We need a six-axis robot with its own pedestal and a pneumatic gripper, to take castings out of die-casting machines. The customers are foundries that run the cells themselves and pay for every repair, so their fitters must be able to change a motor in two hours with hand tools, using parts that stay available. Plan for 400 a year. Build cost should stay under €40,000 without the control cabinet.

The arm must carry 235 kg at the tool flange and reach 2.55 m from its turning axis to the wrist centre, because the same arm will later carry trim fixtures. It must turn at least 150° each way at 85°/s or more, and repeat to 0.2 mm. The tool face is ISO 9409-1, 160 mm circle, M12. The gripper takes castings up to 25 kg by the slug, which is 95 mm across. The cells supply 400 V three-phase with 2.7 kW average to spare, and air at 6 bar. If the power fails nothing may drop, and someone must be able to free each axis at the robot. If the air fails the casting stays held. Expect release-agent spray and 45 °C. The arm's foot has to sit 600 mm above the floor, and the pedestal gets 1.25 m square to stand on. The whole thing must weigh under 1.9 t for their cranes.

We have milling, turning, cylindrical grinding, gear hobbing, hardening, laser cutting, folding, welding and painting, but nothing that grinds gear teeth. Our suppliers do iron, aluminium and investment casting, forging, plastics and rubber moulding, extrusion, springs and electronics.

---

**What hangs on the shoulder**

The payload weighs 235 × 9.81 = 2,305 N. With the arm stretched out, the flange is 2.43 m from the shoulder axis, so the load alone makes 5.6 kN m there. With the arm's own weight and the gripper I estimate 11.2 kN m. This decides most of the layout.

For reach I put the shoulder 320 mm out from axis 1, make the lower arm 1,075 mm long, and set the wrist centre 1,142.5 mm along the forearm and 200 mm above the elbow. That puts the wrist centre √(1,142.5² + 200²) = 1,160 mm from the elbow. With axis 2 at its 85° limit, the reach is 320 + 1,071 + 1,160 = 2,551 mm.

A parallel linkage could bring motor 3 and its reducer, 71 kg together, down to the shoulder. It would save 71 × 9.81 × 1.07 = 0.75 kN m, but adds a rod and more bearings for the foundry to maintain, and limits how far the elbow folds. I keep a plain serial arm.

Lifting 11.2 kN m by motor alone needs 11,200 / (242.73 × 0.85) = 54 N m at the motor, and a reducer of twice the size. A counterweight giving 6.9 kN m at 0.6 m weighs 1.2 t, which breaks the mass limit. A gas spring is light but loses pressure. I choose three nested steel coil springs in a cast housing that rocks on the frame. Its rod pulls on a 190 mm crank on the lower arm. Upright, crank and rod are in line and the springs give no torque. At 85° they pull with 37 kN on a lever of 187 mm, which is 6.9 kN m. The outer spring, of 25 mm wire, then bears 8 × 17.6 kN × 255 / (π × 25³) = 731 MPa. EN 13906-1 allows such bar about 830 under a steady load. The pull swings between 21 and 37 kN, so the springs' fatigue life must still be worked out.

**Six drives, one motor for three of them**

Axes 1 to 3 share one 24 N m motor, so we buy one kind for the three, and only the pinion pressed into it differs. Axis 2 gives 24 × 242.73 × 0.85 = 4.95 kN m, taken as 4.9, through a reducer rated 5.4. I estimate that the springs leave at most 5.05 kN m to it, near 35°. On axis 3 the payload makes 2,305 × 1.34 = 3.1 kN m with the forearm level, and about 4.6 with the arm's weight. The reducer carries 4.9, and the motor works at 20 of its 24 N m. These drives use bought cycloidal reducers, because their built-in bearings also carry the arm. Axis 1 has a hollow one, rated 3.1 kN m, with the harness rising through a pipe in its middle and the motor beside it.

For axes 4 and 5 I could buy two more reducers. Spur gears cost less at 400 a year, as we hob and harden them ourselves, and they leave the forearm hollow for cables. Axis 4 gives 14 × 100.4 × 0.93 = 1.3 kN m, and axis 5 gives 9 × 155.6 × 0.93 = 1.3 kN m. With the wrist bent square, the payload at the flange asks 2,305 × 0.2 = 0.46 kN m of either. Axis 6 gives 6 × 125.8 × 0.85 = 0.64 kN m through a small cycloidal reducer.

We cannot grind teeth, so they run as hardened and the play is set at assembly. Each gear-shaft bearing sits in an eccentric bush, and the motors with spur pinions slide 0.5 mm each way. Each mesh is set to 0.03 mm at its tightest spot.

Motors 5 and 6 sit in the wrist. Driving it from behind the elbow would need nested shafts, which would fill the tube that I want for the harness.

**Castings, and where weight matters**

Base, frame, lower arm, forearm tube and tilt housing are sand-cast ductile iron. Cores give hollow closed sections and internal cable rooms that a weldment would need many plates for, and 400 a year pays for the patterns. The lower arm is a hollow box, mostly with 12 mm walls. I estimate 117 MPa in it at standstill, still to be tested. The arm housing, wrist housing and their covers are aluminium A356, since iron there would weigh about 2.6 times as much, far out on the arm. Aluminium grows away from steel bearing rings when warm, so their seats are bored tight enough to grip at 80 °C.

The forearm tube runs in two taper roller bearings 337 mm apart. The payload, 1.16 m ahead of the front one, loads the rear one with 2,305 × 1.16 / 0.337 = 7.9 kN. A ground spacer sets their preload.

The pedestal is welded from S235 plate and four 101.6 mm square tubes. A casting would need another large pattern for a plain box. The four seats are milled in one plane after welding. Eight M24 screws on a 400 mm radius hold the base. At peak torque on axis 2, drive and springs tilt the base with 13.5 + 6.9 kN m, and the weight ahead of axis 1 adds about 2.5. That makes 23 kN m, or 2 × 23 / (8 × 0.4) = 14 kN on the most loaded screw.

A replaceable steel pin under the frame ends the travel of axis 1. It bends in a crash and spares the castings.

**Holding the slug**

Two jaws close on the slug with two hardened pads each. A rod pulls a pin through slots in their tails, so the leverage grows as they close. A tandem cylinder of 63 mm bore pulls with 2 × 2,803 mm² × 0.6 MPa = 3.4 kN, and I count on 3.0. On a 95 mm slug each jaw then presses with about 1.9 kN. At a friction of 0.15 the two hold 0.58 kN along the slug, 2.4 times the weight of a 25 kg casting. A single cylinder would leave a factor of 1.2, too little for a moving arm. Pilot-operated check valves on the cylinder trap the air if the supply fails, and the spring-return valve keeps the jaws shut without power.

**Cables, assembly and repair**

The harness is made whole and laid in through slots and wide holes, which split bushes then close. Through axes 1 and 4 the motor cores run loose in a braid, so no motor cable twists in its jacket. The gripper's hose hangs in one coil, with 2.48 m free between its two sleeves, and pays out as axes 4 and 6 turn.

We build upward: pedestal, base, frame on reducer 1, lower arm, balancer, then the bench-built upper arm and wrist, gripper and harness. Two jack screws through the balancer's lid take the spring load while its pin goes in or out. Every motor is held by four screws and has plugs for its cables. Its pinion is pressed in with the rear lid off and the shaft standing on an anvil, so the motor's bearings take none of the force.

**Check against the brief**

- 235 kg: not shown yet, tightest near 35° on axis 2. Held still, the 5.05 kN m there ask at most 5,050 / 242.73 = 20.8 of the motor's 24 N m. They exceed the 4.9 rated only in lifting, when the reducer's friction adds to them, and the peak of 13.5 covers that. But the estimates leave only about 6% on reducers 2 and 3, so both torques must be worked out again from weighed parts before release. Long holding is still to be tested at 45 °C. These sums are for a load centred at the flange; a fixture that stands out further must be lighter.
- Reach: met, 2.551 m to the wrist centre.
- Turning: range met, ±170°. The ratio gives 100°/s at 3,190 rpm, to be tested under load. There 24 N m would be 8 kW from a 5 kW motor, so full torque and full speed cannot last together.
- Repeatability, and 2.7 kW average: to be tested.
- Mass: met on an estimate of 1,685 kg, to be weighed.
- Floor and height: met, 1.11 m square and 600 mm. The power socket overhangs the floor plate by 96 mm.
- Tool face, 400 V and 6 bar: met, with eleven M12 holes on the 160 mm circle, 400 V motors and a grip reckoned at 6 bar.
- Slug: met at 95 mm. The tips open to 103 mm, and below about 92 mm the jaws reach the end of their stroke, so other slugs need other jaws.
- 25 kg grip and air failure: to be tested, with off-centre castings.
- Power failure: every motor has a brake, whose holding is to be tested. The six release buttons on the frame need 24 V from the cabinet, which a blackout would cut. The cabinet must therefore get a 24 V battery of 7 Ah, with its own charger, to feed them; it isn't in the model yet. All six brakes together draw 3 × 0.6 + 2 × 0.4 + 0.3 = 2.9 A, so half an hour takes 1.5 Ah, which leaves room for ageing. Freeing each axis is to be tested with the mains off.
- Spray and 45 °C: to be tested. Past 112° of wrist bend the lower hose sleeve rubs on the wrist, and will wear. This stays open: the hose hanger must be moved clear, or axis 5 stopped short of that angle.
- Motor change in two hours with hand tools: missed until there is a safe way to hold the arm. A bare spare's pinion needs a press, so we deliver every spare with its axis's pinion pressed in, which makes six kinds to stock instead of four. The time with such a spare is to be tested; motors 1, 4 and 5 also need their gear play set again. The brake comes out with the motor, so the arm must first be held by a crane or a prop, and for motor 2 also tied down, since at full reach without a load it weighs 5.6 kN m on axis 2 and the springs pull it up with 6.9. Where it can be held, and how much of the two hours that takes, has to be worked out. Lasting supply is not secured: the motors are made for this robot, so we keep spares in stock. That only bridges a gap: we still need their maker's commitment to a term of supply, or standard motors in their place.
- Cost: not costed, so the €40,000 stays open until every piece and the assembly are priced. Sand castings, our own unground spur gears, one motor for three axes and the welded pedestal serve it.

The model that follows has nothing yet to hold the arm during a motor change. We can't release the robot to you before the arm can be held safely, before each axis has been freed with the mains off, and before the torques on axes 2 and 3 have been worked out again from weighed parts.

design.py (build123d, millimetres) builds the pieces and their assembly, and ends with product, the parts list, where each made piece names the folder of its shop programs. Its other words: bodies: what moves as one, the first standing still; joins: how the copies of a body hold; joints: a tree, each at 0 in the pose drawn; stops: copies that meet at the end of a range; loops: pins that close a linkage; couples: gears, screws, belts and cables; springs: their two ends; order: each copy with the way it comes from, and how far; show: about six seconds of the product at work; stands: false if it is held, hung or bolted down; mounted: what a wall, door or bench holds; along: threaded on before the wire is fixed; bends: pressed aside as the other moves; yearly: how many are made in a year; spec: the ratings, loads, sizes and flows of such a product; drives: what moves each axis; tools: tool points with their payload; harnesses: wires and cables with their ends, holds and runs, cut to length; tolerances: datums, sizes and fits that matter, by piece. Part 1 of 6:

FILE: design.py
"""Six-axis industrial robot, 235 kg at 2.55 m, on a steel pedestal, with a pneumatic gripper for die castings."""

import math
from functools import cache
from typing import NamedTuple

from build123d import *


# ---------------------------------------------------------------- axes and links
PEDESTAL_H = 600
SHOULDER_X, SHOULDER_Z = 320, 780
LOWER_ARM = 1075
ELBOW_RISE = 200
FOREARM = 1142.5
FLANGE_X = 200
POSE = {1: -48, 2: 20.5, 3: 27.5, 4: 0, 5: -56, 6: 0}
RANGE = {1: (-170, 170), 2: (-65, 85), 3: (-180, 70), 4: (-300, 300), 5: (-120, 120), 6: (-360, 360)}
SPEED = {1: 100, 2: 90, 3: 90, 4: 170, 5: 120, 6: 190}

FLOOR = Location()
BASE = Pos(0, 0, PEDESTAL_H) * Rot(0, 0, -90)
FRAME = BASE * Rot(0, 0, POSE[1])
ARM = FRAME * Pos(SHOULDER_X, 0, SHOULDER_Z) * Rot(0, POSE[2], 0)
HOUSING = ARM * Pos(0, 0, LOWER_ARM) * Rot(0, POSE[3], 0)
TUBE = HOUSING * Pos(0, 0, ELBOW_RISE) * Rot(POSE[4], 0, 0)
TILT = TUBE * Pos(FOREARM, 0, 0) * Rot(0, POSE[5], 0)
TOOL = TILT * Pos(FLANGE_X, 0, 0) * Rot(POSE[6], 0, 0)

X, Y, Z = Vector(1, 0, 0), Vector(0, 1, 0), Vector(0, 0, 1)
SHOULDER, ELBOW, TUBE_AXIS, WRIST = (SHOULDER_X, SHOULDER_Z), (0, LOWER_ARM), (0, ELBOW_RISE), (FOREARM, 0)

# ---------------------------------------------------------------- shop standards
STOCK = 4  # left on a casting where it is machined
DRAFT = 1.5
PRESS = 0.03  # on the diameter of a shaft that is pressed in
BEARING_FIT = 0.015  # k6 journals
TIGHT = 0.05  # under small wheels that are shrunk on, and the n6 journals of the forearm
DOWEL_FIT = 0.02  # a dowel's hole is so much smaller in the piece that keeps it, and larger in the other
PLAY = 0.06  # off the diameter of a spigot or a running shaft
GASKET, SQUEEZE = 1, 0.1  # as fitted, and how far each face is pressed in
G_HALF, G_QUARTER = 20.955, 13.157  # pipe threads, ISO 228
SPOT = 2  # depth of the spot face on which a plug seals
PITCH = {3: 0.5, 4: 0.7, 5: 0.8, 6: 1, 8: 1.25, 10: 1.5, 12: 1.75, 16: 2, 24: 3, G_HALF: 1.814, G_QUARTER: 1.337}
TAP_DRILL = {3: 2.5, 4: 3.3, 5: 4.2, 6: 5, 8: 6.8, 10: 8.5, 12: 10.2, 16: 14, 24: 21, G_HALF: 19, G_QUARTER: 11.8}
CLEARANCE = {3: 3.4, 4: 4.5, 5: 5.5, 6: 6.6, 8: 9, 10: 11, 12: 13.5, 16: 17.5, 24: 25}
CAP_HEAD = {3: (5.5, 2.5), 4: (7, 3), 5: (8.5, 4), 6: (10, 5), 8: (13, 6), 10: (16, 8), 12: (18, 10), 16: (24, 14), 24: (36, 19)}  # ISO 4762: head, key


# ---------------------------------------------------------------- sketches and features
def point(axis, level, u=0, v=0):
    """A point at a level along an axis; u and v are the other two coordinates, in the order x, y, z."""
    return Vector(level, u, v) if abs(axis.X) > 0.5 else Vector(u, level, v) if abs(axis.Y) > 0.5 else Vector(u, v, level)


def facing(origin, way, side=None):
    """The place of a piece whose z points this way, and whose x points to that side."""
    return Location(Plane(origin, x_dir=side or (Y if abs(way.X) > 0.99 else X - way * way.X), z_dir=way))


def spot(place, *local):
    """A point of a link or piece in the product's frame."""
    return list((place * Pos(*local)).position)


def way_of(place, way):
    return list((place * Pos(way)).position - place.position)


def polar(radius, angle, centre=(0, 0)):
    return centre[0] + radius * math.cos(math.radians(angle)), centre[1] + radius * math.sin(math.radians(angle))


def bolt_circle(axis, level, radius, count, centre=(0, 0), first=0):
    return [point(axis, level, *polar(radius, first + 360 * k / count, centre)) for k in range(count)]


def corners(*points):
    """The circles of a polygon whose corners (u, v, radius) are rounded, counter-clockwise."""
    points = [(*p, 0)[:3] for p in points]
    if sum(a[0] * b[1] - a[1] * b[0] for a, b in zip(points, points[1:] + points[:1])) < 0:
        points.reverse()
    circles = []
    for before, (u, v, radius), after in zip(points[-1:] + points, points, points[1:] + points[:1]):
        back, on = (Vector(*before[:2]) - Vector(u, v)).normalized(), (Vector(*after[:2]) - Vector(u, v)).normalized()
        centre = Vector(u, v) + ((back + on) * (radius / abs(on.cross(back).Z)) if radius else Vector())
        circles.append((centre.X, centre.Y, math.copysign(radius, on.cross(back).Z)))
    return circles


def oblong(u0, u1, v0, v1, radius=0):
    return corners((u0, v0, radius), (u1, v0, radius), (u1, v1, radius), (u0, v1, radius))


def inset(circles, by):
    return [(u, v, radius - by) for u, v, radius in circles]


def outline(axis, level, circles):
    """The sketch inside a belt that runs counter-clockwise round circles (u, v, radius); a negative radius is a hollow."""
    on = lambda circle, angle: point(axis, level, *polar(circle[2], angle, circle))
    if len(circles) == 1:
        return Face(Wire.make_circle(circles[0][2], Plane(facing(point(axis, level, *circles[0][:2]), axis))))
    normals = [math.degrees(math.atan2(b[1] - a[1], b[0] - a[0]) - math.acos((a[2] - b[2]) / math.dist(a[:2], b[:2]))) for a, b in zip(circles, circles[1:] + circles[:1])]
    edges = []
    for circle, following, enter, leave in zip(circles, circles[1:] + circles[:1], normals[-1:] + normals, normals):
        if circle[2]:
            turn = (leave - enter) % 360 - 360 * (circle[2] < 0)
            edges.append(Edge.make_three_point_arc(on(circle, enter), on(circle, enter + turn / 2), on(circle, leave)))
        edges.append(Edge.make_line(on(circle, leave), on(following, leave)))
    return Face(Wire(edges))


def prism(axis, circles, start, end, mode=Mode.ADD):
    """Extrudes an outline from one level to another."""
    return extrude(outline(axis, start, circles), end - start, dir=axis, mode=mode)


def taper(axis, sections, edge=0, ruled=True):
    """A body lofted through sections (level, circles), with the rim of the last one rounded."""
    with BuildPart() as lump:
        loft([outline(axis, *section) for section in sections], ruled=ruled)
        if edge:
            fillet([e for e in lump.edges() if all(abs((e @ t).dot(axis) - sections[-1][0]) < 1e-3 for t in (0, 0.5))], edge)
    return lump.part.solid()


def pad(axis, circles, start, end, edge=0, draft=DRAFT):
    """A cast pad that narrows by its draft from start to end, where its edge is rounded."""
    return taper(axis, [(start, circles), (end, inset(circles, abs(end - start) * math.tan(math.radians(draft))))], edge)


def barrel(axis, profile, centre=(0, 0)):
    """A body of revolution from its half section (radius, level, corner radius)."""
    with BuildPart() as lump:
        revolve(outline(Y, 0, corners(*profile)), Axis.Z)
    return lump.part.solid().moved(facing(point(axis, 0, *centre), axis))


def stepped(steps, lead):
    """The line (radius, z) of a stepped shaft or, with a negative lead, bore: (diameter, from, to) each, with lead-in chamfers."""
    line = []
    for k, (d, start, end) in enumerate(steps):
        free = [not 0 <= j < len(steps) or (d - steps[j][0]) / lead > 2.5 for j in (k - 1, k + 1)]
        line += [(d / 2 - lead, start), (d / 2, start + abs(lead))] if free[0] and d else [(d / 2, start)]
        line += [(d / 2, end - abs(lead)), (d / 2 - lead, end)] if free[1] and d else [(d / 2, end)]
    return line


class Turned(NamedTuple):
    """A turned shape about z: the steps of its outside and of its bore."""
    outside: list
    bore: list = ()
    lead: float = 0.5

    def lines(self):
        return stepped(self.outside, self.lead), stepped(self.bore or [(0, self.outside[0][1], self.outside[-1][2])], -self.lead)

    def section(self):
        outside, bore = self.lines()
        return outline(Y, 0, corners(*outside, *bore[::-1]))


def sleeve(bore, outside, length, start=0, lead=0.5):
    return Turned([(outside, start, start + length)], [(bore, start, start + length)], lead)


class Drilling(NamedTuple):
    """A drilled hole: its mouth, the way in, and its thread or reamed size."""
    at: Vector
    way: Vector
    d: float
    depth: float
    tap: float = 0
    thread: float = 0
    ream: float = 0

    def solid(self):
        r, wide = self.d / 2, (self.tap or self.ream) / 2
        mouth = [(wide + 0.5, 0), (wide, 0.5)] if self.ream else [(wide or r, 0)]
        line = [(0, 0), *mouth, *([(wide, self.thread), (r, self.thread)] if self.tap else [(wide, self.depth)] * bool(self.ream)), (r, self.depth), (0, self.depth + 0.6 * r)]
        return Solid.revolve(outline(Y, 0, corners(*line)), 360, Axis.Z).moved(facing(self.at, self.way))


def tapped(at, way, size, thread):
    return Drilling(Vector(at), way, TAP_DRILL[size], thread + 2 * PITCH[size], size, thread)


def reamed(at, way, size, depth):
    return Drilling(Vector(at), way, size - (0.2 if size <= 13 else 0.5), depth, ream=size)


def zero_mark(at, way, depth=6):
    """One of two holes that stand in line, and take a gauge, when their axis is at zero."""
    return reamed(at, way, 6, depth)


def seen_from(place, holes):
    """Holes of a link in the coordinates of a piece that stands at this place in it."""
    plane = Plane(place)
    return [h._replace(at=plane.to_local_coords(h.at), way=plane.to_local_coords(plane.origin + h.way)) for h in holes]


class Bolts(NamedTuple):
    """A set of screws in a link: where their heads bear, the way their shanks point, and the thickness that they clamp."""
    link: Location
    size: float
    length: float
    heads: list
    way: Vector
    grip: float

    def clear(self):
        return [Drilling(Vector(p), self.way, CLEARANCE[self.size], self.grip + 0.5) for p in self.heads]

    def threads(self, through=0):
        depth = through + 2 * PITCH[self.size] if through else math.ceil(self.length - self.grip + 1.5 * PITCH[self.size])
        return [tapped(Vector(p) + self.way * self.grip, self.way, self.size, depth) for p in self.heads]

    def spot_faces(self, d, depth):
        return [Seat(Vector(p), -self.way, d, depth) for p in self.heads]

    def places(self):
        return [self.link * facing(p, -self.way) for p in self.heads]


class Seat(NamedTuple):
    """A machined round face or bore: the middle of its floor and the way out. A boss may stay in it; lead chamfers the bore's mouth or the boss's end; a fine one holds a press fit."""
    at: Vector
    out: Vector
    d: float
    depth: float
    lead: float = 0
    boss: float = 0
    fine: bool = False

    def solid(self):
        r, core, top, lead = self.d / 2, self.boss / 2, self.depth, self.lead
        rim = [(r, top - lead), (r + lead, top)] if lead and not core else [(r, top)]
        hub = [(core - lead, top), (core, top - lead)] if lead and core else [(core, top)]
        return Solid.revolve(outline(Y, 0, corners((core, 0), (r, 0), *rim, *hub)), 360, Axis.Z).moved(facing(self.at, self.out))


class Flat(NamedTuple):
    """A milled face or pocket inside an outline: the level of its floor and the way out."""
    level: float
    out: Vector
    circles: list
    depth: float

    def solid(self):
        return Solid.extrude(outline(self.out, self.level, self.circles), self.out * self.depth)


class Groove(NamedTuple):
    """A groove turned round z: its middle, and the diameter and width of its bottom."""
    z: float
    d: float
    width: float

    def solid(self):
        r, low, high = self.d / 2, self.z - self.width / 2, self.z + self.width / 2
        return Solid.revolve(outline(Y, 0, corners((r, high), (r, low), (r + 4, low), (r + 4, high))), 360, Axis.Z)


def machine(*groups):
    """Takes seats, flats and holes out of the piece that is being built."""
    for features in groups:
        add([feature.solid() for feature in features], mode=Mode.SUBTRACT)


# The hob thins each tooth by its share of the play and by the most that the quench adds. Every mesh is then set to 0.03 at its tightest spot,
# by eccentric bushes or by sliding the motor. The flanks stay as hardened, for want of a gear grinder
TOOTH_PLAY, QUENCH_GROWTH = 0.02, 0.001  # of the module, and of the diameter


class Gear(NamedTuple):
    """Involute spur teeth, 20 degrees, between two levels of z."""
    module: float
    teeth: int
    start: float
    end: float
    shift: float = 0

    @property
    def tip(self):
        return self.module * (self.teeth + 2 + 2 * self.shift)

    @property
    def blank(self):
        return self.tip, self.start, self.end

    @property
    def backlash(self):
        return round(self.module * (TOOTH_PLAY + QUENCH_GROWTH * self.teeth * math.tan(math.radians(20))), 2)

    def sketch(self):
        slant, pitch = math.radians(20), self.module * self.teeth / 2
        base, root, top = pitch * math.cos(slant), self.tip / 2 - 2.25 * self.module, self.tip / 2
        involute = lambda r: math.tan(a := math.acos(min(base / r, 1))) - a
        thick = self.module * (math.pi / 2 + 2 * self.shift * math.tan(slant)) - self.backlash
        half = lambda r: math.degrees(thick / 2 / pitch + involute(pitch) - involute(r))
        foot = max(root, base)
        radii = [foot, foot + 0.6 * (top - foot), top]
        flanks = [[Vector(*polar(r, 360 * k / self.teeth + side * half(r)), self.start) for r in radii[::-side]] for k in range(self.teeth) for side in (-1, 1)]
        corner = root / math.cos(math.radians(180 / self.teeth - half(foot)))
        sunk = lambda p: Vector(p.X * corner / foot, p.Y * corner / foot, p.Z)
        edges = []
        for k, (a, b) in enumerate(zip(flanks, flanks[1:] + flanks[:1])):
            land = [a[-1], sunk(a[-1]), sunk(b[0]), b[0]] if k % 2 and foot > corner else [a[-1], b[0]]
            edges += [Edge.make_three_point_arc(*a), *map(Edge.make_line, land, land[1:])]
        return Face(Wire(edges))


def centres(a, b):
    return a.module * (a.teeth + b.teeth) / 2


def meshed(place, gear, mate_place, mate):
    """A gear's place, turned so that its teeth stand in the gaps of its mate."""
    toward = Plane(mate_place).to_local_coords(place.position)
    back = Plane(place).to_local_coords(mate_place.position)
    lag = math.degrees(math.atan2(toward.Y, toward.X)) * mate.teeth / gear.teeth * Plane(place).z_dir.dot(Plane(mate_place).z_dir)
    return place * Rot(0, 0, math.degrees(math.atan2(back.Y, back.X)) + 180 / gear.teeth + lag)


class Folded(NamedTuple):
    """Sheet with bends that all lie along y: the line (x, z) of its underside, its thickness and its inner bend radius."""
    line: list
    thickness: float
    radius: float

    def section(self):
        spots = [Vector(*p) for p in self.line]
        runs = [(b - a).normalized() for a, b in zip(spots, spots[1:])]
        under, over = [], []
        for spot, before, after in zip(spots, runs[:1] + runs, runs + runs[-1:]):
            turn, top = before.cross(after).Z, spot + Z.cross(before + after) * (self.thickness / (1 + before.dot(after)))
            under.append((spot.X, spot.Y, (self.radius + self.thickness * (turn > 0)) * (abs(turn) > 1e-6)))
            over.append((top.X, top.Y, (self.radius + self.thickness * (turn < 0)) * (abs(turn) > 1e-6)))
        return corners(*under, *over[::-1])


def along_rim(axis, level, circles, count, first=0):
    """Points at even steps round an outline."""
    rim = outline(axis, level, circles).outer_wire()
    return [rim.position_at((k + first) / count) for k in range(count)]


def faired(rows, count):
    """Rows at even steps of their first number, on curves that pass through the given rows and never overshoot them."""
    rates = [[(v - u) / (b[0] - a[0]) for u, v in zip(a[1:], b[1:])] for a, b in zip(rows, rows[1:])]
    level = [0] * len(rates[0])
    slopes = [level, *([2 * p * q / (p + q) if p * q > 0 else 0 for p, q in zip(a, b)] for a, b in zip(rates, rates[1:])), level]
    out = []
    for i in range(count):
        s = rows[0][0] + (rows[-1][0] - rows[0][0]) * i / (count - 1)
        k = max(j for j in range(len(rates)) if rows[j][0] <= s)
        h = rows[k + 1][0] - rows[k][0]
        t = (s - rows[k][0]) / h
        out.append((s, *((1 + 2 * t) * (1 - t) ** 2 * a + t * (1 - t) ** 2 * h * p + t * t * (3 - 2 * t) * b + t * t * (t - 1) * h * q for a, b, p, q in zip(rows[k][1:], rows[k + 1][1:], slopes[k], slopes[k + 1]))))
    return out


def blend(builder, lump, radius):
    """Joins a lump to a casting, with a fillet in the corner where they meet."""
    add(lump)
    fillet(builder.edges(Select.NEW), radius)


# ================================================================ bought drive units
class Plug(NamedTuple):
    """A round plug and the motor's socket that it screws onto; z = 0 is the socket's shoulder."""
    thread: float
    d: float
    length: float


POWER_PLUG, WRIST_POWER_PLUG, RESOLVER_PLUG = Plug(23, 27, 56), Plug(17, 21, 48), Plug(12, 15, 40)
SOCKET_FOOT, SOCKET_THREAD = 6, 10


class Motor(NamedTuple):
    """An AC servo motor with brake and resolver. Its flange bears on z = 0 and its hollow shaft takes the pinion's shank."""
    name: str
    side: float
    length: float
    flange: float
    bolt_circle: float
    screw: tuple
    spigot: float
    shank: float
    stub: float
    plug: Plug
    kg: float

    def bolts(self, link, place):
        heads = [(place * Pos(p)).position for p in bolt_circle(Z, -self.flange, self.bolt_circle / 2, 4, first=45)]
        return Bolts(link, *self.screw, heads, Plane(place).z_dir, self.flange)

    def lid_bolts(self, link, place):
        heads = [(place * Pos(p)).position for p in bolt_circle(Z, MOTOR_LID_SINK - self.length, self.slim - 10, 4, first=45)]
        return Bolts(link, 5, 20, heads, Plane(place).z_dir, MOTOR_LID_T - MOTOR_LID_SINK)

    def seat(self, place, face=0, shift=0):
        """The face and the spigot bore that the motor stands on, with room to shift it."""
        out = -Plane(place).z_dir
        return [Seat(place.position, out, face, STOCK + 2)] * bool(face) + [Seat(place.position - out * 6, out, self.spigot + 2 * shift, 6, 1)]

    @property
    def slim(self):
        """From the axis to the cut corners of the connection box."""
        return self.bolt_circle / 2 - self.screw[0]

    @property
    def lid_seat(self):
        """The face of the connection box that the lid lies on; its z points out of the motor."""
        return facing((0, 0, MOTOR_LID_T - self.length), -Z)

    @property
    def shaft(self):
        return self.shank + 13

    @property
    def pressed(self):
        """The diameter of the pinion's shank; the fit carries three times the peak torque."""
        return self.shank + {22: 0.03, 15: 0.025, 12: 0.02}[self.shank]

    @property
    def ring(self):
        """The O-ring in its flange."""
        return {114: 119.5, 80: 89.5, 70: 74.5}[self.spigot], 3

    @property
    def sockets(self):
        """Power, brake and thermistor share the first socket; the resolver has its own."""
        levels = (-70, -47) if self is DISC_MOTOR else (32 - self.length, 65 - self.length)
        return [(plug, facing((self.side / 2 + SOCKET_FOOT, 0, z), X)) for plug, z in zip((self.plug, RESOLVER_PLUG), levels)]


# The motors are made for this robot
BIG_MOTOR = Motor("AC servo motor 400 V 5 kW 24 Nm with 24 V brake and resolver", 176, 235, 14, 200, (10, 30), 114, 22, 12, POWER_PLUG, 22)
ROLL_MOTOR = Motor("AC servo motor 400 V 3 kW 14 Nm with 24 V brake and resolver", 124, 286, 15, 145, (8, 30), 80, 15, 40, WRIST_POWER_PLUG, 12)
TILT_MOTOR = Motor("AC servo motor 400 V 2 kW 9 Nm with 24 V brake and resolver", 124, 235, 15, 145, (8, 30), 80, 15, 40, WRIST_POWER_PLUG, 9)
DISC_MOTOR = Motor("AC servo motor 400 V 1.5 kW 6 Nm with 24 V brake and resolver", 96, 210, 13, 110, (8, 25), 70, 12, 12, WRIST_POWER_PLUG, 5)
SHANK = 32  # the length of a pinion's shank in the shaft
MESH_SHIFT = 0.5  # a motor with a spur pinion slides so far each way under its screws, to set the play of its mesh
MOTOR_LID_T, MOTOR_LID_SINK = 8, 2  # the lid of the connection box, and how deep its screws' heads lie in it
ANVIL_HOLE, MOTOR_LID_RING = 40, (50, 3)  # under the lid: the way for the press's anvil to the shaft's rear end, and the O-ring round it


def octagon(flat, diagonal):
    side = diagonal * math.sqrt(2) - flat
    return corners(*[(*polar(math.hypot(flat, side), 90 * k + s * math.degrees(math.atan2(side, flat))), 6) for k in range(4) for s in (-1, 1)])


def motor_waist(motor, less=0):
    """The section of the stator, whose corners are cut away for the screws."""
    across, between = motor.side - 4 - 2 * less, motor.bolt_circle * math.sqrt(0.5) - 2 * (motor.screw[0] + 1 + less)
    with BuildSketch(mode=Mode.PRIVATE) as waist:
        RectangleRounded(across, between, 5)
        RectangleRounded(between, across, 5)
        Circle(across / 2 - 1)
    return waist.sketch


def make_motor(motor):
    half, back = motor.side / 2, -motor.length
    box, lid_face = octagon(half, motor.slim), back + MOTOR_LID_T
    with BuildPart() as case:
        prism(Z, octagon(half, motor.bolt_circle / 2 + motor.screw[0] + 1), -motor.flange, 0)
        with BuildSketch(Plane.XY.offset(-motor.flange)):
            add(motor_waist(motor))
        extrude(amount=back + 52 + motor.flange)
        add(pad(Z, box, back + 54, lid_face, draft=0))
        if motor is ROLL_MOTOR:
            add(pad(Y, corners((-44, back + 4, 8), (44, back + 4, 8), (56, back + 36, 8), (44, back + 68, 8), (-44, back + 68, 8), (-56, back + 36, 8)), half - 3, half + 6, 3))
            prism(Z, box, back, lid_face, Mode.SUBTRACT)
        revolve(Turned([(motor.spigot - PLAY, -2, 5)]).section(), Axis.Z)
        wide = motor.side * 0.6
        room = [(wide, back + 14, back + 76), (motor.shaft + 20, back + 76, back + 88), (wide, back + 88, -26), (motor.shaft + 20, -26, -14), (motor.shaft + 0.1, -14, 6)]
        revolve(Turned(room).section(), Axis.Z, mode=Mode.SUBTRACT)
        add(o_ring_groove(*motor.ring), mode=Mode.SUBTRACT, rotation=(180, 0, 0))
        add(o_ring_groove(*MOTOR_LID_RING).moved(Pos(0, 0, lid_face)), mode=Mode.SUBTRACT)
        for plug, place in motor.sockets:
            with Locations(place):
                Cylinder(plug.d / 2 + 1, SOCKET_FOOT + 4, align=(Align.CENTER, Align.CENTER, Align.MAX))
                Cylinder(plug.thread / 2, SOCKET_THREAD, align=(Align.CENTER, Align.CENTER, Align.MIN))
        machine(motor.bolts(FLOOR, FLOOR).clear(), motor.lid_bolts(FLOOR, FLOOR).threads(), [Seat(Z * (lid_face + 8), -Z, ANVIL_HOLE, 8, 1)])
    return case.part


def make_motor_lid(motor):
    """It comes with the motor, and is off while the pinion is pressed in. A spigot centres it in the anvil's hole"""
    back, bolts = -motor.length, motor.lid_bolts(FLOOR, FLOOR)
    lid_face = back + MOTOR_LID_T
    with BuildPart() as lid:
        add(pad(Z, inset(octagon(motor.side / 2, motor.slim), 1.5), lid_face, back, 3))
        revolve(Turned([(ANVIL_HOLE - 0.3, lid_face - 2, lid_face + 4)]).section(), Axis.Z)
        machine(bolts.clear(), bolts.spot_faces(10, MOTOR_LID_SINK))
    return lid.part


def make_rotor(motor):
    back = -motor.length
    with BuildPart() as rotor:
        revolve(Turned([(motor.shaft, back + 18, back + 88), (motor.shaft + 5, back + 88, back + 92), (motor.side * 0.6 - 2, back + 92, -30), (motor.shaft + 5, -30, -26), (motor.shaft, -26, motor.stub)],
                       [(0, back + 18, motor.stub - SHANK), (motor.shank, motor.stub - SHANK, motor.stub)]).section(), Axis.Z)
    return rotor.part


def make_ring(bore, outside, width, start=0):
    """A bearing ring, seal, brake or resolver."""
    with BuildPart() as ring:
        revolve(sleeve(bore, outside, width, start).section(), Axis.Z)
    return ring.part


def make_seal(shaft, seat, width):
    return make_ring(shaft, seat + 0.4, width)  # its rubber rim is oversize


def make_brake(motor):
    return make_ring(motor.shaft + 1, motor.side * 0.6, 34, 42 - motor.length)


def make_resolver(motor):
    return make_ring(motor.shaft + 1, 52, 22, 20 - motor.length)


def make_motor_bearing(motor):
    return make_ring(motor.shaft + 0.04, motor.shaft + 20, 12)


def motor_bearings(motor, *places):
    return [place * Pos(0, 0, z) for place in places for z in (-26, 76 - motor.length)]


def make_motor_plug(plug):
    with BuildPart() as shell:
        revolve(Turned([(plug.d, 0, 18), (plug.d - 3, 18, plug.length)], [(plug.thread, 0, SOCKET_THREAD), (0, SOCKET_THREAD, plug.length)]).section(), Axis.Z)
    return shell.part


def o_ring_groove(bore, cord):
    return Seat(Vector(), Z, bore + 2.5 * cord, 0.8 * cord, boss=bore + 0.2).solid()


def make_o_ring(bore, cord):
    with BuildPart() as ring:
        Torus((bore + cord) / 2, cord / 2)
    return ring.part


class Reducer(NamedTuple):
    """A cycloidal reducer. Its case bears on z = 0 with its pilot toward the motor; diameters and heights are paired."""
    name: str
    ratio: float
    pilot: tuple
    flange: tuple
    body: tuple
    output: tuple
    spigot: tuple
    o_ring: tuple
    kg: float


REDUCER_1_RATIO = 191.35  # with the centre wheel and its pinion
REDUCER_2 = Reducer("cycloidal reducer 5400 Nm i=242.73", 242.73, (334, 45), (412, 40), (348, 82), (320, 92), (140, 14), (339.3, 5.7), 57)
REDUCER_3 = Reducer("cycloidal reducer 4900 Nm i=270.176", 270.176, (284, 38), (344, 40), (292, 60), (280, 77), (140, 14), (288, 3.53), 49)
REDUCER_6 = Reducer("cycloidal reducer 700 Nm i=125.8", 125.8, (160, 30), (198, 26), (158, 44), (158, 54), (40, 6), (164.7, 3.53), 9)
REDUCER_1_RING, DRAIN_RING, PIPE_RING, HUB_RING, DISC_RING = (380.6, 3.53), (23, 3.6), (122.5, 3), (92, 2.5), (150, 2)  # O-rings, each squeezed by a fifth


def make_reducer_case(unit, holes):
    with BuildPart() as case:
        revolve(Turned([(unit.pilot[0] - PLAY, -unit.pilot[1], 0), (unit.flange[0], 0, unit.flange[1]), (unit.body[0], unit.flange[1], unit.body[1])],
                       [(unit.pilot[0] - 20, -unit.pilot[1], 18 - unit.pilot[1]), (unit.pilot[0] - 36, 18 - unit.pilot[1], unit.body[1] - 18), (unit.pilot[0] - 20, unit.body[1] - 18, unit.body[1])], 1).section(), Axis.Z)
        add(o_ring_groove(*unit.o_ring), mode=Mode.SUBTRACT)
        machine(holes)
    return case.part


def make_reducer_output(unit, holes):
    low, top, journal = -unit.pilot[1], unit.output[1] + unit.spigot[1], unit.pilot[0] - 50
    with BuildPart() as output:
        revolve(Turned([(journal, low, low + 18), (journal + 12, low + 18, unit.body[1] - 18), (journal, unit.body[1] - 18, unit.body[1] + 1), (unit.output[0], unit.body[1] + 1, unit.output[1]), (unit.spigot[0] - PLAY, unit.output[1], top)],
                       [(unit.pilot[0] / 10 + 2, low, 32), (0, 32, top)], 1).section(), Axis.Z)
        if unit is REDUCER_6:
            add(o_ring_groove(*DISC_RING).moved(facing((0, 0, unit.output[1]), -Z)), mode=Mode.SUBTRACT)
        machine(holes)
    return output.part


def make_main_bearing(unit):
    return make_ring(unit.pilot[0] - 49.96, unit.pilot[0] - 20, 18)


def main_bearings(unit, place):
    return [place * Pos(0, 0, z) for z in (-unit.pilot[1], unit.body[1] - 18)]


def make_input_gear(unit, motor, reach):
    """The reducer's sun gear, in the motor's coordinates; reach is from the motor's flange to the reducer's."""
    with BuildPart() as gear:
        revolve(Turned([(motor.pressed, motor.stub - SHANK + 1, motor.stub), (unit.pilot[0] / 10, motor.stub, reach + 30)]).section(), Axis.Z)
    return gear.part


# ---------------------------------------------------------------- standard parts
class Bearing(NamedTuple):
    name: str
    bore: float
    outside: float
    width: float
    grams: float
    fit: float = 0.025  # of the outer ring: an N6 bore in iron or steel

    @property
    def seat(self):
        return self.outside - self.fit


TRUNNION_BEARING = Bearing("maximum-capacity ball bearing BL210-2RS C4, with filling slots", 50, 90, 20, 520)  # static rating 35 kN, for 18.7 at the end of the range
EYE_BEARING = Bearing("sealed spherical roller bearing BS2-2208-2RS, with lubrication groove", 40, 80, 28, 570)
SHAFT_BEARING = Bearing("cylindrical roller bearing NJ204 C4", 20, 47, 14, 110, 0.015)  # its own fits and that of its bush take 0.035 of its 0.05 to 0.075 of clearance
# Light alloy outgrows a ring by 0.00001 of its diameter a degree: these three still grip at 80 C, and go in cold while their seats are warm: 120 C on axis 4, 80 C on axis 5.
FRONT_BEARING = Bearing("taper roller bearing 32932", 160, 220, 38, 4100, 0.15)
REAR_BEARING = Bearing("taper roller bearing 32926", 130, 180, 32, 2400, 0.125)
TILT_BEARING = Bearing("sealed angular contact ball bearing 71920", 100, 140, 20, 800, 0.09)


def make_inner_ring(bearing):
    return make_ring(bearing.bore, (bearing.bore + bearing.outside) / 2 - 0.06, bearing.width)


def make_outer_ring(bearing):
    return make_ring((bearing.bore + bearing.outside) / 2, bearing.outside, bearing.width)


def bearing_seat(bearing, mouth, out):
    """A blind seat whose shoulder touches the outer ring only."""
    return [Seat(mouth - out * bearing.width, out, bearing.seat, bearing.width, 1, fine=True), Seat(mouth - out * (bearing.width + 2), out, bearing.outside - 8, 2)]


# Each bearing of a gear shaft stands in an eccentric bush. The hardened gears are rolled together on a tester, and the two bushes of a shaft
# go in turned by the angle that this gives, read at the dimple in their thick side
BEARING_BUSH_D, BUSH_THROW = 55, 0.4
BEARING_BUSH = sleeve(SHAFT_BEARING.outside - 2, BEARING_BUSH_D + 0.04, SHAFT_BEARING.width)
BEARING_BUSH_BORE = Seat(Vector(BUSH_THROW, 0, -0.2), Z, SHAFT_BEARING.seat, SHAFT_BEARING.width + 0.2, 0.5, fine=True)
BEARING_BUSH_MARK = Drilling(Vector(BUSH_THROW / 2 - (SHAFT_BEARING.outside + BEARING_BUSH_D) / 4, 0, SHAFT_BEARING.width), -Z, 1.5, 1)


def bush_seat(mouth, out):
    """The seat of a gear shaft's bush; it lies above the shaft by the throw."""
    seat, relief = bearing_seat(SHAFT_BEARING, mouth, out)
    return [seat._replace(at=seat.at + Z * BUSH_THROW, d=BEARING_BUSH_D), relief]


def make_bearing_bush():
    return make_turned(BEARING_BUSH, [BEARING_BUSH_MARK], flats=[BEARING_BUSH_BORE])


def make_screw(size, length):
    head, key = CAP_HEAD[size]
    with BuildPart() as screw:
        revolve(outline(Y, 0, corners((0, -length), (size / 2 - 0.6, -length), (size / 2, 0.6 - length), (size / 2, 0), (head / 2, 0), (head / 2, 0.9 * size), (0.44 * head, size), (0, size))), Axis.Z)
        with BuildSketch(Plane.XY.offset(size)):
            RegularPolygon(key / 2, 6, major_radius=False)
        extrude(amount=-0.55 * size, mode=Mode.SUBTRACT)
    return screw.part


def plug_seat(skin, out, side=None):
    """The place of a plug whose spot face is sunk into a casting's skin."""
    return facing(Vector(skin) - out * SPOT, out, side)


def plug_hole(place, depth=15, size=G_HALF):
    return tapped(place.position, -Plane(place).z_dir, size, depth)


def plug_face(place, d=31, depth=SPOT + 1):
    return Seat(place.position, Plane(place).z_dir, d, depth)


def oil_port(place, depth=15, reach=0, size=G_HALF):
    """A plug's thread, and the drilling that reaches on into the oil."""
    return [plug_hole(place, depth, size), *[Drilling(place.position, -Plane(place).z_dir, 8.5, reach)] * bool(reach)]


def pin_hole(place, wall=0):
    """The hole of a 3 mm cross pin: tight in a tube's wall, and loose in what lies behind that wall."""
    way = Plane(place).z_dir
    return Drilling(place.position + way * (wall - 0.1), way, 3.2, 8) if wall else reamed(place.position, way, 3 - DOWEL_FIT, 10)


def make_oil_plug(size=G_HALF):
    with BuildPart() as plug:
        revolve(Turned([(size, -12, 0), (round(size) + 7, 0, 6)], lead=1).section(), Axis.Z)
        with BuildSketch(Plane.XY.offset(6)):
            RegularPolygon(size // 4, 6, major_radius=False)
        extrude(amount=-7, mode=Mode.SUBTRACT)
    return plug.part


def make_pin(d, length, start=0):
    with BuildPart() as pin:
        revolve(Turned([(d, start, start + length)], lead=min(d / 10, 1.2)).section(), Axis.Z)
    return pin.part


def make_hexagon(bore, flats, height, start=0):
    """A nut or a standoff."""
    with BuildPart() as nut:
        with BuildSketch(Plane.XY.offset(start)):
            RegularPolygon(flats / 2, 6, major_radius=False)
            Circle(bore / 2, mode=Mode.SUBTRACT)
        extrude(amount=height)
    return nut.part


class Key(NamedTuple):
    """A parallel key, DIN 6885 A, on the +x side of a shaft about z."""
    width: float
    height: float
    length: float
    shaft: float
    sunk: float

    def shape(self, middle):
        return [(0, middle + s * (self.length - self.width) / 2, self.width / 2) for s in (-1, 1)]

    def seat(self, middle):
        return Flat(self.shaft / 2 - self.sunk, X, self.shape(middle), self.sunk + 1)

    @property
    def top(self):
        return self.shaft / 2 - self.sunk + self.height + 0.3


SHAFT_KEY, SECOND_KEY = Key(8, 7, 18, 25, 4), Key(12, 8, 25, 44, 5)
TUBE_KEY = Key(32, 11, 56, 125, 8.2)  # the low form, DIN 6885-3


def make_key(key):
    with BuildPart() as bar:
        prism(X, key.shape(0), key.shaft / 2 - key.sunk, key.shaft / 2 - key.sunk + key.height)
    return bar.part


def reliefs(threads):
    """The grooves in which threads (d, pitch, free end, shoulder) run out."""
    return [Seat(Z * shoulder, Z * math.copysign(1, free - shoulder), d + 1, 2 * pitch, boss=d - 1.5 * pitch) for d, pitch, free, shoulder in threads]


def make_turned(shape, holes=(), gear=None, flats=(), keyway=None):
    """A shaft, bush or gear: turned, then hobbed, milled, broached and drilled."""
    with BuildPart() as piece:
        if gear:
            extrude(gear.sketch(), gear.end - gear.start, dir=Z)
            if hub := [(r, z) for r, z in shape.lines()[0] if r < gear.tip / 2 - 1.1]:
                revolve(outline(Y, 0, corners((0, hub[0][1]), *hub, (0, hub[-1][1]))), Axis.Z)
            if bore := shape.bore and shape.lines()[1]:
                revolve(outline(Y, 0, corners((0, bore[0][1]), *bore, (0, bore[-1][1]))), Axis.Z, mode=Mode.SUBTRACT)
        else:
            revolve(shape.section(), Axis.Z)
        if keyway:
            prism(Z, oblong(0, keyway.top, -keyway.width / 2, keyway.width / 2), shape.outside[0][1], shape.outside[-1][2], Mode.SUBTRACT)
        machine(*filter(None, (flats, holes)))
    return piece.part


CLAMP_H, CLAMP_SPAN = 48, 52  # split block clamp: the harness runs along x, half its height above its foot
SMALL_CLAMP_H, SMALL_CLAMP_SPAN = 26, 28
TRUNK_D, BRANCH_D, GLAND_D, FRAME_BUNDLE_D, WRIST_BUNDLE_D, TUBE_BUNDLE_D, DISC_BUNDLE_D = 23.5, 27, 25.5, 21, 16.5, 15, 11  # bores that grip the harness


def clamp_bolts(link, place, small=False):
    span, high, length = (SMALL_CLAMP_SPAN, SMALL_CLAMP_H, 35) if small else (CLAMP_SPAN, CLAMP_H, 60)
    return Bolts(link, 6, length, [(place * Pos(0, s * span / 2, high)).position for s in (-1, 1)], -Plane(place).z_dir, high)


def make_clamp(bore, span=CLAMP_SPAN, high=CLAMP_H, hole=CLEARANCE[6]):
    with BuildPart() as clamp:
        prism(Z, oblong(-14, 14, -span / 2 - 8, span / 2 + 8, 4), 0, high)
        prism(X, [(0, high / 2, bore / 2)], -14, 14, Mode.SUBTRACT)
        with Locations((0, -span / 2), (0, span / 2)):
            Hole(hole / 2)
    return clamp.part


def make_gland(bore, hole):
    """A split rubber bush that grips the harness; its bead holds it in a hole or behind a sheet."""
    with BuildPart() as gland:
        revolve(Turned([(hole + 1.2, -10, -5), (hole + 0.4, -5, 0), (hole + 8, 0, 8)], [(bore, -10, 8)]).section(), Axis.Z)
    return gland.part


def make_damper():
    with BuildPart() as damper:
        add(pad(Z, oblong(-24, 24, -26, 26, 8), 0, 22, 4, draft=6))
        with Locations((0, 0, 22)):
            CounterBoreHole(CLEARANCE[8] / 2, 8, 14)
    return damper.part


def damper_bolt(link, place):
    return Bolts(link, 8, 20, [(place * Pos(0, 0, 8)).position], -Plane(place).z_dir, 8)


# ================================================================ pedestal
FLOOR_PLATE, FLOOR_T, ANCHOR_R = 1110, 12.7, 500
TOP_PLATE, TOP_T = 800, 31.75
BOX, PANEL_T, VENT_W, VENT_H = 760, 1.9, 356, 12
POST, POST_WALL = 101.6, 6.35
FOOT_SEAT = 1.5  # the seats of the four feet are milled so deep, in one plane, after welding
SEAT_T = TOP_T - FOOT_SEAT
POST_H = PEDESTAL_H - SEAT_T - FLOOR_T
POST_AT = BOX / 2 - PANEL_T - POST / 2
LEDGE_W, LEDGE_T = 64, 4.76
POST_ANCHOR, HAND_HOLE = POST_AT - 88, (-250, 0, 75)  # two anchors beside each post take an emergency stop; the hole leads to the base's clamp
PANEL_HOLES = [(x, z) for x in (-320, 320) for z in (42, POST_H - 42)]
QUARTERS = [Rot(0, 0, 90 * k) for k in range(4)]
PANEL_BOLTS = [Bolts(turn, 6, 12, [(x, -BOX / 2, FLOOR_T + z) for x, z in PANEL_HOLES], Y, PANEL_T) for turn in QUARTERS]
FOOT_T, WASHER_T = 47, 4
FOOT_HOLES = [polar(400, 45 + 90 * k + s * 7.5) for k in range(4) for s in (-1, 1)]
FOOT_BOLTS = Bolts(BASE, 24, 80, [(*p, FOOT_T + WASHER_T) for p in FOOT_HOLES], -Z, FOOT_T + WASHER_T)
FOOT_PADS, FOOT_PAD_D = bolt_circle(Z, 0, 396, 4, first=45), 190
FOOT_DOWELS = FOOT_PADS[::2]
TOP_PLATE_SEATS = [Seat(p + Z * SEAT_T, Z, FOOT_PAD_D, FOOT_SEAT) for p in FOOT_PADS]
TOP_PLATE_TOOLING = [Drilling(p, -Z, 8.5, TOP_T + 1) for p in bolt_circle(Z, TOP_T, 230, 6, first=30)]
TOP_PLATE_HOLES = seen_from(Pos(0, 0, -SEAT_T), [*FOOT_BOLTS.threads(SEAT_T), *[reamed(p, -Z, 20 - DOWEL_FIT, 21) for p in FOOT_DOWELS]])
POST_HOLES = [tapped(at, way, 6, POST_WALL + 2) for x, z in PANEL_HOLES[2:] for at, way in (((x - POST_AT, -POST / 2, z), Y), ((POST / 2, POST_AT - x, z), -X))]


def make_floor_plate():
    with BuildPart() as plate:
        with BuildSketch():
            RectangleRounded(FLOOR_PLATE, FLOOR_PLATE, 3)
            with Locations(*[turn * Pos(p) for turn in QUARTERS for p in ((ANCHOR_R, 0), (POST_AT, POST_ANCHOR), (POST_ANCHOR, POST_AT))]):
                Circle(13, mode=Mode.SUBTRACT)
        extrude(amount=FLOOR_T)
    return plate.part


def top_plate_blank():
    with BuildPart() as plate:
        with BuildSketch():
            RectangleRounded(TOP_PLATE, TOP_PLATE, 5)
        extrude(amount=TOP_T)
        prism(Z, [HAND_HOLE], 0, TOP_T, Mode.SUBTRACT)
    return plate.part


def make_top_plate():
    with BuildPart() as plate:
        add(top_plate_blank())
        machine(TOP_PLATE_SEATS, TOP_PLATE_TOOLING + TOP_PLATE_HOLES)
    return plate.part


def make_post():
    with BuildPart() as post:
        with BuildSketch():
            RectangleRounded(POST, POST, 2 * POST_WALL)
            RectangleRounded(POST - 2 * POST_WALL, POST - 2 * POST_WALL, POST_WALL, mode=Mode.SUBTRACT)
        extrude(amount=POST_H)
        machine(POST_HOLES)
    return post.part


def make_panel():
    with BuildPart() as panel:
        with BuildSketch():
            with Locations((0, POST_H / 2)):
                RectangleRounded(BOX - 16, POST_H - 2, 2)
            with Locations((0, 0), (0, POST_H)):
                RectangleRounded(VENT_W, 2 * VENT_H, 4, mode=Mode.SUBTRACT)
            with Locations(*PANEL_HOLES):
                Circle(3.5, mode=Mode.SUBTRACT)
        extrude(amount=PANEL_T)
    return panel.part


def make_ledge():
    with BuildPart() as ledge:
        with BuildSketch():
            RectangleRounded(LEDGE_W, BOX, 3)
        extrude(amount=LEDGE_T)
    return ledge.part


# ================================================================ base
DRUM_R, DRUM_LOW, DRUM_TOP, DRUM_WALL = 338, 14, 190, 24
HUB_SEAT, HUB_D, HUB_TOP = 150, 540, 195
TUNNEL_X, TUNNEL_W, TUNNEL_TOP, TUNNEL_FLOOR = -470, 185, 182, 34
BOX_END, BOX_W, BOX_LOW, BOX_TOP, BOX_T, BOX_RIM = -622, 256, 12, 193, 2.66, 24
BOX_LID_Z, BOX_LID_T, BOX_LIP = BOX_TOP + GASKET, 1.52, 9
FEET = [Rot(0, 0, 45 + 90 * k) for k in range(4)]
HUB_BOLT_R = 246
HUB_BOLTS, HUB_DOWELS = Bolts(BASE, 16, 60, bolt_circle(Z, HUB_SEAT + 30, HUB_BOLT_R, 16, first=11.25), -Z, 30), bolt_circle(Z, HUB_SEAT, HUB_BOLT_R, 2, first=90)
TRAY_BOLTS = Bolts(BASE, 8, 20, [(TUNNEL_X - BOX_T, y, z) for y in (-170, 170) for z in (32, 164)], X, BOX_T)
EARTH_BOLT = Bolts(BASE, 6, 12, [Vector(TUNNEL_X - BOX_T, -70, 26)], X, BOX_T)
EARTH_BAR_AT, EARTH_BAR, EARTH_WAYS, EARTH_PITCH = facing((TUNNEL_X - BOX_T, -170, 98), -X, Z), (92, 12, 12), 8, 8
EARTH_BAR_BOLTS = Bolts(BASE, 6, 25, [(EARTH_BAR_AT * Pos(x, 0, EARTH_BAR[2])).position for x in (-39, 39)], X, EARTH_BAR[2] + BOX_T)
BOX_LID_BOLTS = Bolts(BASE, 6, 12, [(x, k * (BOX_W - 14) / 3, BOX_LID_Z + BOX_LID_T) for x in (BOX_END + BOX_RIM / 2, TUNNEL_X - BOX_RIM / 2) for k in (-3, -1, 1, 3)], -Z, GASKET + BOX_LID_T)
MARK_1, MARK_POST_T, MARK_POST_H = (360, 135), 25.4, 165  # radius and angle: with axis 1 at zero a gauge pin drops through the frame's lug into the post
MARK_LUG = DRUM_TOP + MARK_POST_H + 5, 402
MARK_POST = Rot(0, 0, MARK_1[1]) * Pos(0, 0, DRUM_TOP)
MARK_POST_BOLTS = Bolts(BASE, 10, 30, [(MARK_POST * Pos(r, 0, 14)).position for r in (286, 306)], -Z, 14)
MARK_DAMPER = MARK_POST * facing((358, -MARK_POST_T / 2, 128), -Y)
MARK_POST_SHAPE = corners((274, 0, 2), (340, 0, 20), (382, 50, 40), (382, MARK_POST_H, 8), (350, MARK_POST_H, 6), (336, 150, 8), (336, 70, 30), (318, 14, 3), (274, 14, 2))
MARK_POST_HOLES = seen_from(MARK_POST, [*MARK_POST_BOLTS.clear(), *damper_bolt(BASE, MARK_DAMPER).threads(), zero_mark((*polar(*MARK_1), DRUM_TOP + MARK_POST_H), -Z, 12)])
BASE_CLAMP = facing((-270, 0, 112), -Z)
FOOT_TOE = Vector(466, 0, 50)
BASE_TOOLING = [Drilling((foot * Pos(FOOT_TOE + Y * t)).position, -Z, 8.5, 38) for foot in FEET for t in (-32, 32)]
# One of the pedestal's dowels locates the base by a hole; the other only clocks it, in a slot that points at the first
DOWEL_DEPTH, DOWEL_FLOAT = 22, 1
DOWEL_SLOT = Flat(DOWEL_DEPTH, -Z, [(p.X, p.Y, (20 + PLAY) / 2) for p in (FOOT_DOWELS[1] + FOOT_DOWELS[1].normalized() * s * DOWEL_FLOAT for s in (-1, 1))], DOWEL_DEPTH)
BASE_SEATS = [Seat(Vector(0, 0, HUB_SEAT), Z, HUB_D, DRUM_TOP - HUB_SEAT, 1),
              *[Seat(Vector(*p, FOOT_T), Z, 50, 5) for p in FOOT_HOLES],
              *[Seat(p, -Z, FOOT_PAD_D, STOCK + 2) for p in FOOT_PADS], DOWEL_SLOT,
              Flat(HUB_SEAT - 8, Z, oblong(258, 304, -36, 36, 10), DRUM_TOP - HUB_SEAT + 8)]  # lets the stop pin's tip down into the notch
BASE_HOLES = [*[Drilling(Vector(*p, FOOT_T), -Z, CLEARANCE[24], FOOT_T + 1) for p in FOOT_HOLES], *HUB_BOLTS.threads(), *TRAY_BOLTS.threads(), *EARTH_BOLT.threads(), *EARTH_BAR_BOLTS.threads(),
              *MARK_POST_BOLTS.threads(), *clamp_bolts(BASE, BASE_CLAMP).threads(), reamed(FOOT_DOWELS[0], Z, 20 + DOWEL_FIT, DOWEL_DEPTH), *[reamed(p, -Z, 12 - DOWEL_FIT, 16) for p in HUB_DOWELS],
              tapped((371, 0, 30), -X, 10, 16),  # for a bonding strap to the cell
              *[tapped((foot * Pos(FOOT_TOE)).position, -Z, 16, 40) for foot in FEET]]  # for the jacking screws that lift it off its dowels

@cache
def base_skin():
    with BuildPart() as foot:
        add(pad(Z, corners((280, -120, 10), (428, -116, 30), (502, -42, 30), (502, 42, 30), (428, 116, 30), (280, 120, 10)), DRUM_LOW, 50, 7))
        for t in (-93, 93):
            add(taper(Z, [(30, oblong(290, 422, t - 13, t + 13, 10)), (184, oblong(290, 346, t - 10, t + 10, 8))], 5))
        add(pad(Z, [(396, -52, 38), (396, 52, 38)], DRUM_LOW, -STOCK))
    with BuildPart() as skin:
        add(barrel(Z, [(0, DRUM_LOW), (DRUM_R, DRUM_LOW), (DRUM_R - 5, DRUM_TOP, 14), (0, DRUM_TOP)]))
        add([foot.part.moved(place) for place in FEET])
        add(taper(Z, [(DRUM_LOW, oblong(TUNNEL_X, -200, -TUNNEL_W - 4, TUNNEL_W + 4, 6)), (TUNNEL_TOP, oblong(TUNNEL_X, -200, -TUNNEL_W, TUNNEL_W, 6))]))
        add(taper(Z, [(DRUM_LOW, corners((250, -175, 10), (372, -112, 20), (372, 112, 20), (250, 175, 10))), (186, corners((250, -160, 10), (344, -102, 20), (344, 102, 20), (250, 160, 10)))], 8))
        add(pad(Z, oblong(282, 420, -84, 84, 24), 200, 56, 8, draft=5), mode=Mode.SUBTRACT)  # the stop pin is drawn out through this notch
        add([pad(Z, oblong(-356, -276, -28, 28, 8), 170, 260, 4), pad(Z, oblong(-372, -278, -46, 46, 14), 170, 210, 8, draft=5)])  # stop lug of axis 1 on its buttress
    return skin.part


@cache
def base_room():
    with BuildPart() as room:
        inside = DRUM_R - DRUM_WALL
        prism(X, oblong(-155, 155, TUNNEL_FLOOR, 162, 20), TUNNEL_X - 60, -250)
        prism(Z, [(0, 0, DRUM_R - 4)], 0, DRUM_TOP, Mode.SUBTRACT)
        add(barrel(Z, [(0, -40), (inside + 2, -40), (inside - 2, 160, 8), (290, 160, 8), (288, 134, 14), (262, 106, 10), (215, 106), (215, HUB_SEAT + STOCK), (HUB_D / 2 - STOCK, HUB_SEAT + STOCK), (HUB_D / 2 - STOCK - 2, 230), (0, 230)]))
        prism(Z, oblong(262, 400, -105, 105, 15), -40, 150, Mode.SUBTRACT)
        prism(Z, oblong(280, 400, -105, 105), 150, 170, Mode.SUBTRACT)
        prism(X, oblong(-110, 110, TUNNEL_FLOOR, BASE_CLAMP.position.Z, 20), -345, -150)
        prism(Z, oblong(-292, -250, -38, 38, 6), BASE_CLAMP.position.Z, 150, Mode.SUBTRACT)
    return room.part


def make_base():
    with BuildPart() as base:
        add(base_skin())
        add(base_room(), mode=Mode.SUBTRACT)
        machine(BASE_SEATS, BASE_TOOLING + BASE_HOLES)
    return base.part


# Tray, flange and hood are welded along all their seams into a closed box; a lid on a gasket shuts the opening in its top.
TRAY = Folded([(BOX_END, BOX_TOP - BOX_T), (BOX_END, BOX_LOW), (TUNNEL_X - BOX_T, BOX_LOW)], BOX_T, 3)
HOOD = Folded([(BOX_T - BOX_W, BOX_LOW), (BOX_T - BOX_W, BOX_TOP - BOX_T), (BOX_W - BOX_T, BOX_TOP - BOX_T), (BOX_W - BOX_T, BOX_LOW)], BOX_T, 3)
HOOD_PLACE = Rot(0, 0, -90)
BOX_LID = Folded([(BOX_END - 3, BOX_LID_Z - BOX_LIP), (BOX_END - 3, BOX_LID_Z), (TUNNEL_X + 3, BOX_LID_Z), (TUNNEL_X + 3, BOX_LID_Z - BOX_LIP)], BOX_LID_T, 2)
HOOD_HOLES = seen_from(HOOD_PLACE, BOX_LID_BOLTS.threads(BOX_T))
BOX_OPENING = oblong(BOX_END + BOX_RIM, TUNNEL_X - BOX_RIM, BOX_RIM - BOX_W, BOX_W - BOX_RIM, 10)
SOCKETS = {"signal": (-90, 23), "tool": (90, 23), "air": (140, 16)}  # y and hole of each
SOCKET_Z, SOCKET_NUT = 95, 6
POWER_SOCKET, POWER_FLANGE, POWER_WINDOW = facing((BOX_END, 0, SOCKET_Z), -X), 4, (86, 35)  # bulkhead housing, size 16 B
EARTH_TERMINAL = (-37, 0, -21)  # behind the earth contact, at the end of the insert
POWER_BOLTS = Bolts(BASE, 4, 12, [(POWER_SOCKET * Pos(x, y, POWER_FLANGE)).position for x in (-51.5, 51.5) for y in (-16, 16)], X, POWER_FLANGE + BOX_T)


def socket_place(name):
    return facing((BOX_END, SOCKETS[name][0], SOCKET_Z), -X)


def make_connector_tray():
    with BuildPart() as tray:
        prism(Y, TRAY.section(), BOX_T - BOX_W, BOX_W - BOX_T)
        fillet(tray.edges().filter_by(Axis.X).group_by(Axis.Z)[-1], HOOD.radius)
        with Locations(POWER_SOCKET):
            Box(*POWER_WINDOW, 10, mode=Mode.SUBTRACT)
        machine(POWER_BOLTS.clear(), [Seat(Vector(BOX_END, y, SOCKET_Z), X, d, 5) for y, d in SOCKETS.values()])
    return tray.part


def make_connector_flange():
    half, top = BOX_W - BOX_T, BOX_TOP - BOX_T
    with BuildPart() as flange:
        prism(X, corners((-half, BOX_LOW), (half, BOX_LOW), (half, top, HOOD.radius), (-half, top, HOOD.radius)), TUNNEL_X - BOX_T, TUNNEL_X)
        prism(X, oblong(-150, 150, 40, 158, 20), TUNNEL_X - BOX_T, TUNNEL_X, Mode.SUBTRACT)
        machine(TRAY_BOLTS.clear() + EARTH_BOLT.clear() + EARTH_BAR_BOLTS.clear())
    return flange.part


def connector_hood_blank():
    with BuildPart() as hood:
        prism(Y, HOOD.section(), BOX_END, TUNNEL_X)
        extrude(outline(Z, BOX_TOP, BOX_OPENING).moved(HOOD_PLACE.inverse()), BOX_T, dir=-Z, mode=Mode.SUBTRACT)
    return hood.part


def make_connector_hood():
    with BuildPart() as hood:
        add(connector_hood_blank())
        machine(HOOD_HOLES)
    return hood.part


def make_connector_gasket():
    return make_gasket(Z, BOX_TOP, oblong(BOX_END, TUNNEL_X, 5 - BOX_W, BOX_W - 5, 4), BOX_OPENING, BOX_LID_BOLTS.clear())


def make_connector_lid():
    with BuildPart() as lid:
        prism(Y, BOX_LID.section(), -BOX_W - 3, BOX_W + 3)
        machine(BOX_LID_BOLTS.clear())
    return lid.part


def make_earth_bar():
    with BuildPart() as bar:
        Box(*EARTH_BAR, align=(Align.CENTER, Align.CENTER, Align.MIN))
        with Locations((0, 0, EARTH_BAR[2])), GridLocations(EARTH_PITCH, 0, EARTH_WAYS, 1):
            Hole(2.5, 10)
        machine(seen_from(EARTH_BAR_AT, EARTH_BAR_BOLTS.clear()))
    return bar.part


def make_socket(d):
    """A panel socket or bulkhead coupling; its threaded barrel goes through the wall at z = 0."""
    with BuildPart() as socket:
        revolve(Turned([(d, -16, 0), (d + 10, 0, 4), (d, 4, 24)], [(0, -16, 8), (d - 5, 8, 24)]).section(), Axis.Z)
    return socket.part


def make_power_socket():
    with BuildPart() as socket:
        prism(Z, oblong(-56.5, 56.5, -21.5, 21.5, 4), 0, POWER_FLANGE)
        prism(Z, oblong(-46.5, 46.5, -21, 21, 5), POWER_FLANGE, 29)
        prism(Z, oblong(-42, 42, -17, 17, 2), -16, 0)
        with Locations(EARTH_TERMINAL):
            Box(8, 10, 5, align=(Align.CENTER, Align.CENTER, Align.MIN))
        prism(Z, oblong(-42, 42, -17, 17, 2), 14, 29, Mode.SUBTRACT)
        machine(seen_from(POWER_SOCKET, POWER_BOLTS.clear()))
    return socket.part


def make_socket_nut(d, flats):
    return make_hexagon(d, flats, SOCKET_NUT, -BOX_T - SOCKET_NUT)


def mark_post_blank():
    with BuildPart() as post:
        prism(Y, MARK_POST_SHAPE, -MARK_POST_T / 2, MARK_POST_T / 2)
    return post.part


def make_mark_post():
    with BuildPart() as post:
        add(mark_post_blank())
        machine(MARK_POST_HOLES)
    return post.part


# ================================================================ axis 1
TABLE_Z, DECK_Z = 322, 415  # the frame's underside and the top of its gear chamber
CASE_1_PILOT, PIPE_D, PIPE_BORE, PIPE_TOP = 378, 120, 107.95, 428
CENTRE_GEAR, PINION_1_GEAR = Gear(3, 123, 362, 390), Gear(3, 24, 40, 72)
MOTOR_1_ANGLE, MOTOR_1_Z = 123, 432
MOTOR_1_AT = polar(centres(CENTRE_GEAR, PINION_1_GEAR), MOTOR_1_ANGLE)
MOTOR_1 = facing((*MOTOR_1_AT, MOTOR_1_Z), -Z, Vector(*polar(1, MOTOR_1_ANGLE - 90)))
CASE_1_BOLTS = Bolts(FRAME, 12, 80, bolt_circle(Z, TABLE_Z - 62, 208, 16, first=MOTOR_1_ANGLE + 11.25), Z, 62)
CENTRE_BOLTS = Bolts(FRAME, 8, 25, bolt_circle(Z, 374, 88, 8), -Z, 12)
DRAIN_ANGLE, DRAIN_Z = 0, 216
HUB_PLUG = plug_seat((*polar(197, DRAIN_ANGLE), DRAIN_Z), Vector(*polar(1, DRAIN_ANGLE)), Z)
CASE_PLUG = facing((*polar(231, 96), 304), Vector(*polar(1, 96)), Z)
CENTRE_WHEEL = Turned([(CENTRE_GEAR.tip, 362, 390)], [(150, 362, 374), (320, 374, 390)])
PINION_1 = Turned([(BIG_MOTOR.pressed, BIG_MOTOR.stub - SHANK + 1, BIG_MOTOR.stub), (34, BIG_MOTOR.stub, 40), (PINION_1_GEAR.tip, 40, 72)])
CARRIER_Z, CARRIER_D, CARRIER_BORE, HUB_BOSS, NECK_TOP = 231, 300, 128, 190, 236
